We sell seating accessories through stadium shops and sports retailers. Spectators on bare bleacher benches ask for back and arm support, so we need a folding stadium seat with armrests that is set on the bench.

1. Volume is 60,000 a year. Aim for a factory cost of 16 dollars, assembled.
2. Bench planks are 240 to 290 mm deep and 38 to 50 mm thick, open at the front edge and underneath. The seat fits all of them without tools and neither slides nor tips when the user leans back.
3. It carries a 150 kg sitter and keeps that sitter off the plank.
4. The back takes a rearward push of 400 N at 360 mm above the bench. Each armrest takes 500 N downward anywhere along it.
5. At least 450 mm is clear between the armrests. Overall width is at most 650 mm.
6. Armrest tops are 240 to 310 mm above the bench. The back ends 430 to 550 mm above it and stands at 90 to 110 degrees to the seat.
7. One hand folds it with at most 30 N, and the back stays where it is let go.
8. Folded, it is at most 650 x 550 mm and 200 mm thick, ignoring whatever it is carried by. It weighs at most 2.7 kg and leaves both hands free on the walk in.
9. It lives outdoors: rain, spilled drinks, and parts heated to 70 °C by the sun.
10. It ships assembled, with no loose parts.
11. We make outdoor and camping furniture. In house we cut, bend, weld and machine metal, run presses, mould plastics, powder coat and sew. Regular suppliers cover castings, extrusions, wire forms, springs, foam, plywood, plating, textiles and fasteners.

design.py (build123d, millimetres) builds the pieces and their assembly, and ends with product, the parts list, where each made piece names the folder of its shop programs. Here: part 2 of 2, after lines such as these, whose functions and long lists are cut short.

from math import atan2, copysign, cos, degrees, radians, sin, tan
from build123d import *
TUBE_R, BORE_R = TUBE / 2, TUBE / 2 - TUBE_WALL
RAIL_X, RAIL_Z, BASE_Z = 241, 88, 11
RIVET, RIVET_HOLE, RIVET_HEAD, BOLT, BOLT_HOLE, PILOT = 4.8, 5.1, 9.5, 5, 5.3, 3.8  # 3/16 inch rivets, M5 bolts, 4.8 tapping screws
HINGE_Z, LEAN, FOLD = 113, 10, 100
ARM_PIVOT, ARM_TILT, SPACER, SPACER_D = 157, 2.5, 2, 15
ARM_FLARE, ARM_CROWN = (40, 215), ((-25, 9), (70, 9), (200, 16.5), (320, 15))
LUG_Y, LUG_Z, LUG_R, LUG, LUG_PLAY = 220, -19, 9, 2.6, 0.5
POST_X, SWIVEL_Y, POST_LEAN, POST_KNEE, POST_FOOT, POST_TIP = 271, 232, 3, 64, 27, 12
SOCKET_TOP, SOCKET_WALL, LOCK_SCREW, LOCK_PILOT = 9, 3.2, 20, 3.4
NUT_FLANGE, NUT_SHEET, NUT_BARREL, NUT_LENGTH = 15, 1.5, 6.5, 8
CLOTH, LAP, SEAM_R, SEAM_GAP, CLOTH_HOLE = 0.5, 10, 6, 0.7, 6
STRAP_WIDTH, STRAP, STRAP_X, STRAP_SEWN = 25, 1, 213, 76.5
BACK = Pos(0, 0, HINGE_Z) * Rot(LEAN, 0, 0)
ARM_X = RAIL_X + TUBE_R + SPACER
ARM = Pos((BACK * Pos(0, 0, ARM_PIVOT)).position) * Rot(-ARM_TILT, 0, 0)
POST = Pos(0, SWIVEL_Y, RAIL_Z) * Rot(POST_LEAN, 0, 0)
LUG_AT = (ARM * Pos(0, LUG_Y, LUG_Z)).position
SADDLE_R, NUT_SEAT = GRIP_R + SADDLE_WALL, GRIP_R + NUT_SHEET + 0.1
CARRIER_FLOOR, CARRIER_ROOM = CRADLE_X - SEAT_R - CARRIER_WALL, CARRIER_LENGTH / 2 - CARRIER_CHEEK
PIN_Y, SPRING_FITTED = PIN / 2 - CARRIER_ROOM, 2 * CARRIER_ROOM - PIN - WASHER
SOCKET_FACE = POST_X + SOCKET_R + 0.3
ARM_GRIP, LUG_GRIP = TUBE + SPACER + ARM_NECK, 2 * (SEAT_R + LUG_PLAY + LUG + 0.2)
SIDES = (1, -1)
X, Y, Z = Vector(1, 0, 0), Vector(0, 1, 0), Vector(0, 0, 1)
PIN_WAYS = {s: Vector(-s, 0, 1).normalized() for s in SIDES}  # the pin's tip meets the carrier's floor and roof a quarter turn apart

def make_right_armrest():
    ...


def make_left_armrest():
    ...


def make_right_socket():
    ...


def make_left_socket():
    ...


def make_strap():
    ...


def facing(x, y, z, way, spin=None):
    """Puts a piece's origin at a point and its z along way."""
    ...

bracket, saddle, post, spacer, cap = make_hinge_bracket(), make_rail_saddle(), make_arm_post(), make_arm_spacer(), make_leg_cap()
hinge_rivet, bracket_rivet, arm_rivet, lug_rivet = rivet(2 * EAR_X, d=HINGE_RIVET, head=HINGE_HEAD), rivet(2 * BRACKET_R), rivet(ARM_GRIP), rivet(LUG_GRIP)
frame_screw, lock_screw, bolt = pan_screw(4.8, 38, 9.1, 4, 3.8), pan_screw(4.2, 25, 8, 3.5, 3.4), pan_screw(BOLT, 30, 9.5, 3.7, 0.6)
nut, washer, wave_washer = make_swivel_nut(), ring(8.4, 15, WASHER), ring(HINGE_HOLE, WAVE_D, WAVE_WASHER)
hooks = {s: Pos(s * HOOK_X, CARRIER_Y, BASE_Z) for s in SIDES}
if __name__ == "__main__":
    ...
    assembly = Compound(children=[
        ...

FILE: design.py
        BACK * Plane((-STRAP_X, -(CLOTH + STRAP) / 2, STRAP_SEWN), x_dir=-Z, z_dir=Y).location * make_strap(),  # Strap-1
        *[BACK * facing(s * ARM_X, 0, ARM_PIVOT, -s * X, Y) * spacer for s in SIDES],  # Arm spacer
        Pos(ARM_X, 0, 0) * ARM * make_right_armrest(),  # Right armrest-1
        Pos(-ARM_X, 0, 0) * ARM * make_left_armrest(),  # Left armrest-1
        *[BACK * facing(s * (RAIL_X - TUBE_R + ARM_GRIP), 0, ARM_PIVOT, s * X) * arm_rivet for s in SIDES],  # Arm rivet
        *[facing(s * (POST_X + LUG_GRIP / 2), LUG_AT.Y, LUG_AT.Z, s * X) * lug_rivet for s in SIDES],  # Lug rivet
        *[Pos(s * POST_X, 0, 0) * POST * post for s in SIDES],  # Arm post
        Pos(POST_X, 0, 0) * POST * make_right_socket(),  # Right socket-1
        Pos(-POST_X, 0, 0) * POST * make_left_socket(),  # Left socket-1
        *[POST * facing(s * SOCKET_FACE, 0, -LOCK_SCREW, s * X) * lock_screw for s in SIDES],  # Post screw
        *[POST * facing(s * SOCKET_FACE, 0, 0, s * X) * bolt for s in SIDES],  # Swivel bolt
        *[facing(s * (RAIL_X + NUT_SEAT), SWIVEL_Y, RAIL_Z, s * X, Y) * nut for s in SIDES],  # Swivel nut
    ])

    def copies(name, *numbers):
        return [f"{name}-{n}" for n in numbers]

    def put(names, way, travel):
        return {"put": names, "from": list(way), "travel": travel}

    FRAME, BLACK, BLUE, NAVY, GREY = "#262628 paint", "#2b2b2d plastic", "#0a62c8 fabric", "#0d2250 fabric", "#a9adb1 fabric"
    HANDS = [(1, 1, "Right"), (2, -1, "Left")]
    CORNERS = ["Front right binding", "Front left binding", "Rear right binding", "Rear left binding"]
    MADE = [
        (["Seat frame", "Rear tube", "Back frame", "Arm post", "Runner"], "aluminium 6061-T6", FRAME),
        (["Hinge bracket"], "structural steel S355", FRAME),
        (["Hinge plug"], "aluminium A380", FRAME),
        (["Right hook", "Left hook"], "structural steel S355", "zinc steel"),
        (["Hook spring"], "stainless steel 304", "stainless steel"),  # hard-drawn wire
        (["Hook carrier", "Runner plug", "Stop plug", "Rail saddle", "Right socket", "Left socket"], "PA6-GF30", BLACK),
        (["Right armrest", "Left armrest"], "PP-GF30", BLACK),
        (["Leg cap"], "PP", BLACK),
        (["Arm spacer", "Hinge spacer"], "PA6", BLACK),
        (["Skid"], "rubber EPDM", "black rubber"),
        (["Seat sling", "Lower sleeve", "Right upper sleeve", "Left upper sleeve", "Top sleeve"], "fabric", BLUE),
        (["Right back panel", "Left back panel"], "fabric", NAVY),
        (["Mesh panel"], "fabric", "#8c8886 clear"),
        (["Grip patch"], "fabric", "#1b1b1d fabric"),
    ]
    BOUGHT = {
        "Frame screw": "TAPPING 4.8x38", "Post screw": "TAPPING 4.2x25", "Rail bolt": "ISO7045 M5x30", "Swivel bolt": "ISO7045 M5x30",
        "Wave washer": "DIN137 M6", "Hook washer": "small washer ISO 7092 8.4 x 15 x 1.6",
        "Hinge rivet": "semi-tubular rivet 6 x 33", "Bracket rivet": "semi-tubular rivet 4.8 x 28", "Lug rivet": "semi-tubular rivet 4.8 x 29",
        "Arm rivet": "semi-tubular rivet 4.8 x 37", "Carrier rivet": "semi-tubular rivet 4.8 x 25", "Saddle rivet": "countersunk semi-tubular rivet 4.8 x 32",
        "Hook pin": "spring pin ISO 8752 3 x 20", "Plug pin": "spring pin ISO 8752 3 x 20",
    }
    # Tape and webbing come off the reel with both selvedges, and are only cut to length as they are sewn on
    WOVEN = {**dict.fromkeys([*CORNERS, "Sleeve binding", "Hem binding"], "polyester binding tape 20 x 0.3"), "Strap": "polyester webbing 25 x 1"}
    product = {
        "name": "Folding stadium seat with armrests",
        "yearly": 60000,
        "pieces": {
            **{name: {"folder": name.lower().replace(" ", "_"), "material": material, "finish": finish} for names, material, finish in MADE for name in names},
            **{name: {"bought": sold, "material": "steel", "finish": "zinc steel", "set": "rivet" in name} for name, sold in BOUGHT.items()},
            **{name: {"bought": sold, "material": "fabric", "finish": GREY} for name, sold in WOVEN.items()},
            "Swivel nut": {"bought": "self-locking T-nut M5 x 8, square flange 15", "material": "steel", "finish": "zinc steel",
                           "threads": [{"male": False, "d": BOLT, "pitch": 0.8, "from": [0, 0, -NUT_SHEET], "to": [0, 0, NUT_LENGTH]}]},
        },
        "bodies": {
            "frame": ["Seat frame-1"],
            "back": ["Back frame-1", "Mesh panel-1", "Right back panel-1", "Left back panel-1", "Right upper sleeve-1", "Left upper sleeve-1", "Top sleeve-1",
                     "Grip patch-1", "Hem binding-1", "Strap-1", *copies("Sleeve binding", *range(1, 11)), *copies("Hinge spacer", 1, 2, 3, 4),
                     *[f"{name}-{n}" for name in ("Leg cap", "Lower sleeve", "Arm spacer", "Arm rivet") for n in (1, 2)]],
            **{f"{hand.lower()} arm": [f"{hand} armrest-1", f"Lug rivet-{n}"] for n, s, hand in HANDS},
            **{f"{hand.lower()} post": [f"Arm post-{n}", f"{hand} socket-1", f"Post screw-{n}"] for n, s, hand in HANDS},
            **{f"{hand.lower()} hook": [f"{hand} hook-1", f"Hook pin-{n}", f"Hook washer-{n}"] for n, s, hand in HANDS},
        },
        "joins": [
            # The plastic plugs and caps are a push fit; the stop plugs also snap in, and a pin or rivet through both walls of the tube keeps the others
            *[[f"Stop plug-{n}", "Seat frame-1", how] for n in (1, 2) for how in ("press", "snap")],
            *[[f"Leg cap-{n}", "Back frame-1", "press"] for n in (1, 2)],
            *[[f"{name}-{k + 1}", f"Runner-{k // 2 + 1}", "press"] for name in ("Runner plug", "Skid") for k in range(4)],
            *[[f"Hook pin-{n}", f"{hand} hook-1", "press"] for n, s, hand in HANDS],
            *[[f"Plug pin-{k + 1}", ("Rear tube-1", "Runner-1", "Runner-2")[k // 2], "press"] for k in range(6)],
            *[[f"Carrier rivet-{k + 1}", f"Hook carrier-{k // 2 + 1}", "stake"] for k in range(4)],
            # Each sleeve of the sling is also sewn shut on itself
            *[[f"{corner}-1", "Seat sling-1", "sew"] for corner in CORNERS],
            *[[f"{hand} back panel-1", other, "sew"] for n, s, hand in HANDS
              for other in ("Mesh panel-1", f"Lower sleeve-{n}", f"{hand} upper sleeve-1", "Top sleeve-1", "Hem binding-1", "Strap-1")],
            *[[f"Sleeve binding-{4 * n - k}", f"{hand} upper sleeve-1" if k < 2 else f"Lower sleeve-{n}", "sew"] for n, s, hand in HANDS for k in range(4)],
            *[[other, "Top sleeve-1", "sew"] for other in ("Grip patch-1", *copies("Sleeve binding", 9, 10))],
            *[[other, "Mesh panel-1", "sew"] for other in ("Hem binding-1", "Top sleeve-1")],
        ],
        "joints": [
            # The sitter keeps the back on its open stop; four wave washers give the friction that holds it anywhere else
            {"name": "fold", "type": "hinge", "on": "frame", "moves": "back", "at": [0, 0, HINGE_Z], "axis": [-1, 0, 0], "range": [0, FOLD],
             "holds_by": ["Wave washer-1", "Hinge spacer-1"]},
            *[{"name": f"{hand.lower()} arm", "type": "hinge", "on": "back", "moves": f"{hand.lower()} arm", "at": list(ARM.position + s * ARM_X * X), "axis": [1, 0, 0]} for n, s, hand in HANDS],
            *[{"name": f"{hand.lower()} post", "type": "hinge", "on": "frame", "moves": f"{hand.lower()} post", "at": [s * POST_X, SWIVEL_Y, RAIL_Z], "axis": [-1, 0, 0]} for n, s, hand in HANDS],
            *[{"name": f"{hand.lower()} hook", "type": "hinge", "on": "frame", "moves": f"{hand.lower()} hook", "at": list(hooks[s].position), "axis": [0, -s, 0],
               "range": [0, 90], "lifted": True, "holds_by": [f"Hook pin-{n}", f"Hook carrier-{n}"]} for n, s, hand in HANDS],
        ],
        "loops": [{"between": [f"{hand.lower()} arm", f"{hand.lower()} post"], "at": list(LUG_AT + s * POST_X * X), "axis": [1, 0, 0]} for n, s, hand in HANDS],
        "springs": [{"copy": f"Hook spring-{n}", "from": ["frame", list(hooks[s].position + CARRIER_ROOM * Y)],
                     "to": [f"{hand.lower()} hook", list(hooks[s].position + (CARRIER_ROOM - SPRING_FITTED) * Y)]} for n, s, hand in HANDS],
        "stops": [
            {"joint": "fold", "at": 0, "between": ["Back frame-1", "Stop plug-1"]},
            {"joint": "fold", "at": FOLD, "between": ["Right upper sleeve-1", "Rail saddle-1"]},
            *[{"joint": f"{hand.lower()} hook", "at": at, "between": [f"Hook pin-{n}", f"Hook carrier-{n}"]} for n, s, hand in HANDS for at in (0, 90)],
        ],
        "order": [
            {"put": ["Rear tube-1"]},

            put(copies("Hinge plug", 1, 2), Z, 25),
            put(copies("Plug pin", 1, 2), Y, 25),
            {"group": "sling", "steps": [{"put": ["Seat sling-1"]}, *[{"put": [f"{corner}-1"], "in_place": "wound"} for corner in CORNERS]]},
            {"put": ["@sling"], "along": "Rear tube-1"},

            *[step for n, s, hand in HANDS for step in (
                {"group": f"runner {n}", "steps": [
                    {"put": [f"Runner-{n}"]},
                    put([f"Skid-{2 * n}"], -Y, 180),
                    put([f"Runner plug-{2 * n - 1}"], Y, 40),
                    put([f"Runner plug-{2 * n}"], -Y, 40),
                    put(copies("Plug pin", 2 * n + 1, 2 * n + 2), X, 25),
                    put([f"Skid-{2 * n - 1}"], -Y, 85),
                    put([f"Hook carrier-{n}"], -s * X, 20),
                    put(copies("Carrier rivet", 2 * n - 1, 2 * n), s * X, 30),
                    put([f"Hook spring-{n}"], -s * X, 20),
                    put([f"Hook washer-{n}"], -s * X, 20),
                    put([f"{hand} hook-1"], Y, 65),
                    put([f"Hook pin-{n}"], PIN_WAYS[s], 30)]},
                {"put": [f"@runner {n}"], "path": [[0, 10, 0], [0, 0, -40]]})],
            put(copies("Frame screw", 2, 4), -Y, 45),
            {"put": ["Seat frame-1"], "along": "Seat sling-1"},
            put(copies("Frame screw", 1, 3), Y, 45),
            put(copies("Hinge bracket", 1, 2), -Y, 65),
            put(copies("Stop plug", 1, 2), -Y, 65),
            put(copies("Rail bolt", 1, 2), Z, 35),
            {"group": "back", "steps": [
                {"put": ["Back frame-1"]},
                {"group": "cover", "steps": [
                    {"put": ["Mesh panel-1"]},
                    *[put([f"{hand} back panel-1"], s * X, 30) for n, s, hand in HANDS],
                    *[{"put": [name], "in_place": "wound"} for name in (
                        "Top sleeve-1", "Right upper sleeve-1", "Left upper sleeve-1", *copies("Lower sleeve", 1, 2),
                        "Grip patch-1", "Hem binding-1", *copies("Sleeve binding", *range(1, 11)))],
                    {"put": ["Strap-1"], "in_place": "threaded"}]},
                {"put": ["@cover"], "along": "Back frame-1"},
                put(copies("Leg cap", 1, 2), -Plane(BACK).z_dir, 50)]},
            put(["@back"], -Y, 200),
            *[step for n, s, hand in HANDS for step in (
                # With the back in its brackets, each spacer is laid on the leg under the hem and slid down behind the ear
                *[{"put": [f"Hinge spacer-{k}"], "path": [list(Plane(BACK).z_dir * 19), [3 * e, 0, 0], [0, 30, 0]]} for k, e in zip((2 * n - 1, 2 * n), SIDES)],
                put(copies("Wave washer", 2 * n - 1, 2 * n), (Z - Y).normalized(), 25),
                put([f"Bracket rivet-{n}", f"Hinge rivet-{n}"], s * X, 35),
                {"group": f"post {n}", "steps": [
                    {"put": [f"{hand} socket-1"]},
                    put([f"Arm post-{n}"], Plane(POST).z_dir, 45),
                    put([f"Post screw-{n}"], s * X, 30),
                    put([f"Rail saddle-{n}"], -s * X, 15),
                    put([f"Swivel nut-{n}"], -s * X, 30),
                    put([f"Swivel bolt-{n}"], s * X, 35)]},  # drawn up snug in its locking nut, so that the socket turns without play
                put([f"@post {n}"], s * X, 30),
                put(copies("Saddle rivet", 2 * n - 1, 2 * n), Z, 35),
                put([f"Arm spacer-{n}"], s * X, 15),
                put([f"{hand} armrest-1"], Z, 40),
                put([f"Arm rivet-{n}"], s * X, 40),
                put([f"Lug rivet-{n}"], s * X, 35))],
        ],
        "show": [{"move": {"fold": FOLD}, "seconds": 2}, {"move": {"fold": 0}, "seconds": 2},
                 *[{"move": {"right hook": at, "left hook": at}, "seconds": 1} for at in (90, 0)]],
        "carries": [{"on": ["Seat sling-1"], "newtons": 1470}],
        "seat": "Seat sling-1",
        "spec": {"size": [579, 599, 485], "grams": 2340, "use": "outdoor", "loads": [
            {"on": "Right armrest-1", "newtons": 500, "way": [0, 0, -1], "at": list((ARM * Pos(POST_X, LUG_Y, ARM_CROWN[2][1])).position)},
            {"on": "Back frame-1", "newtons": 400, "way": [0, -1, 0], "at": list((BACK * Pos(0, 0, 250)).position)}]},
    }
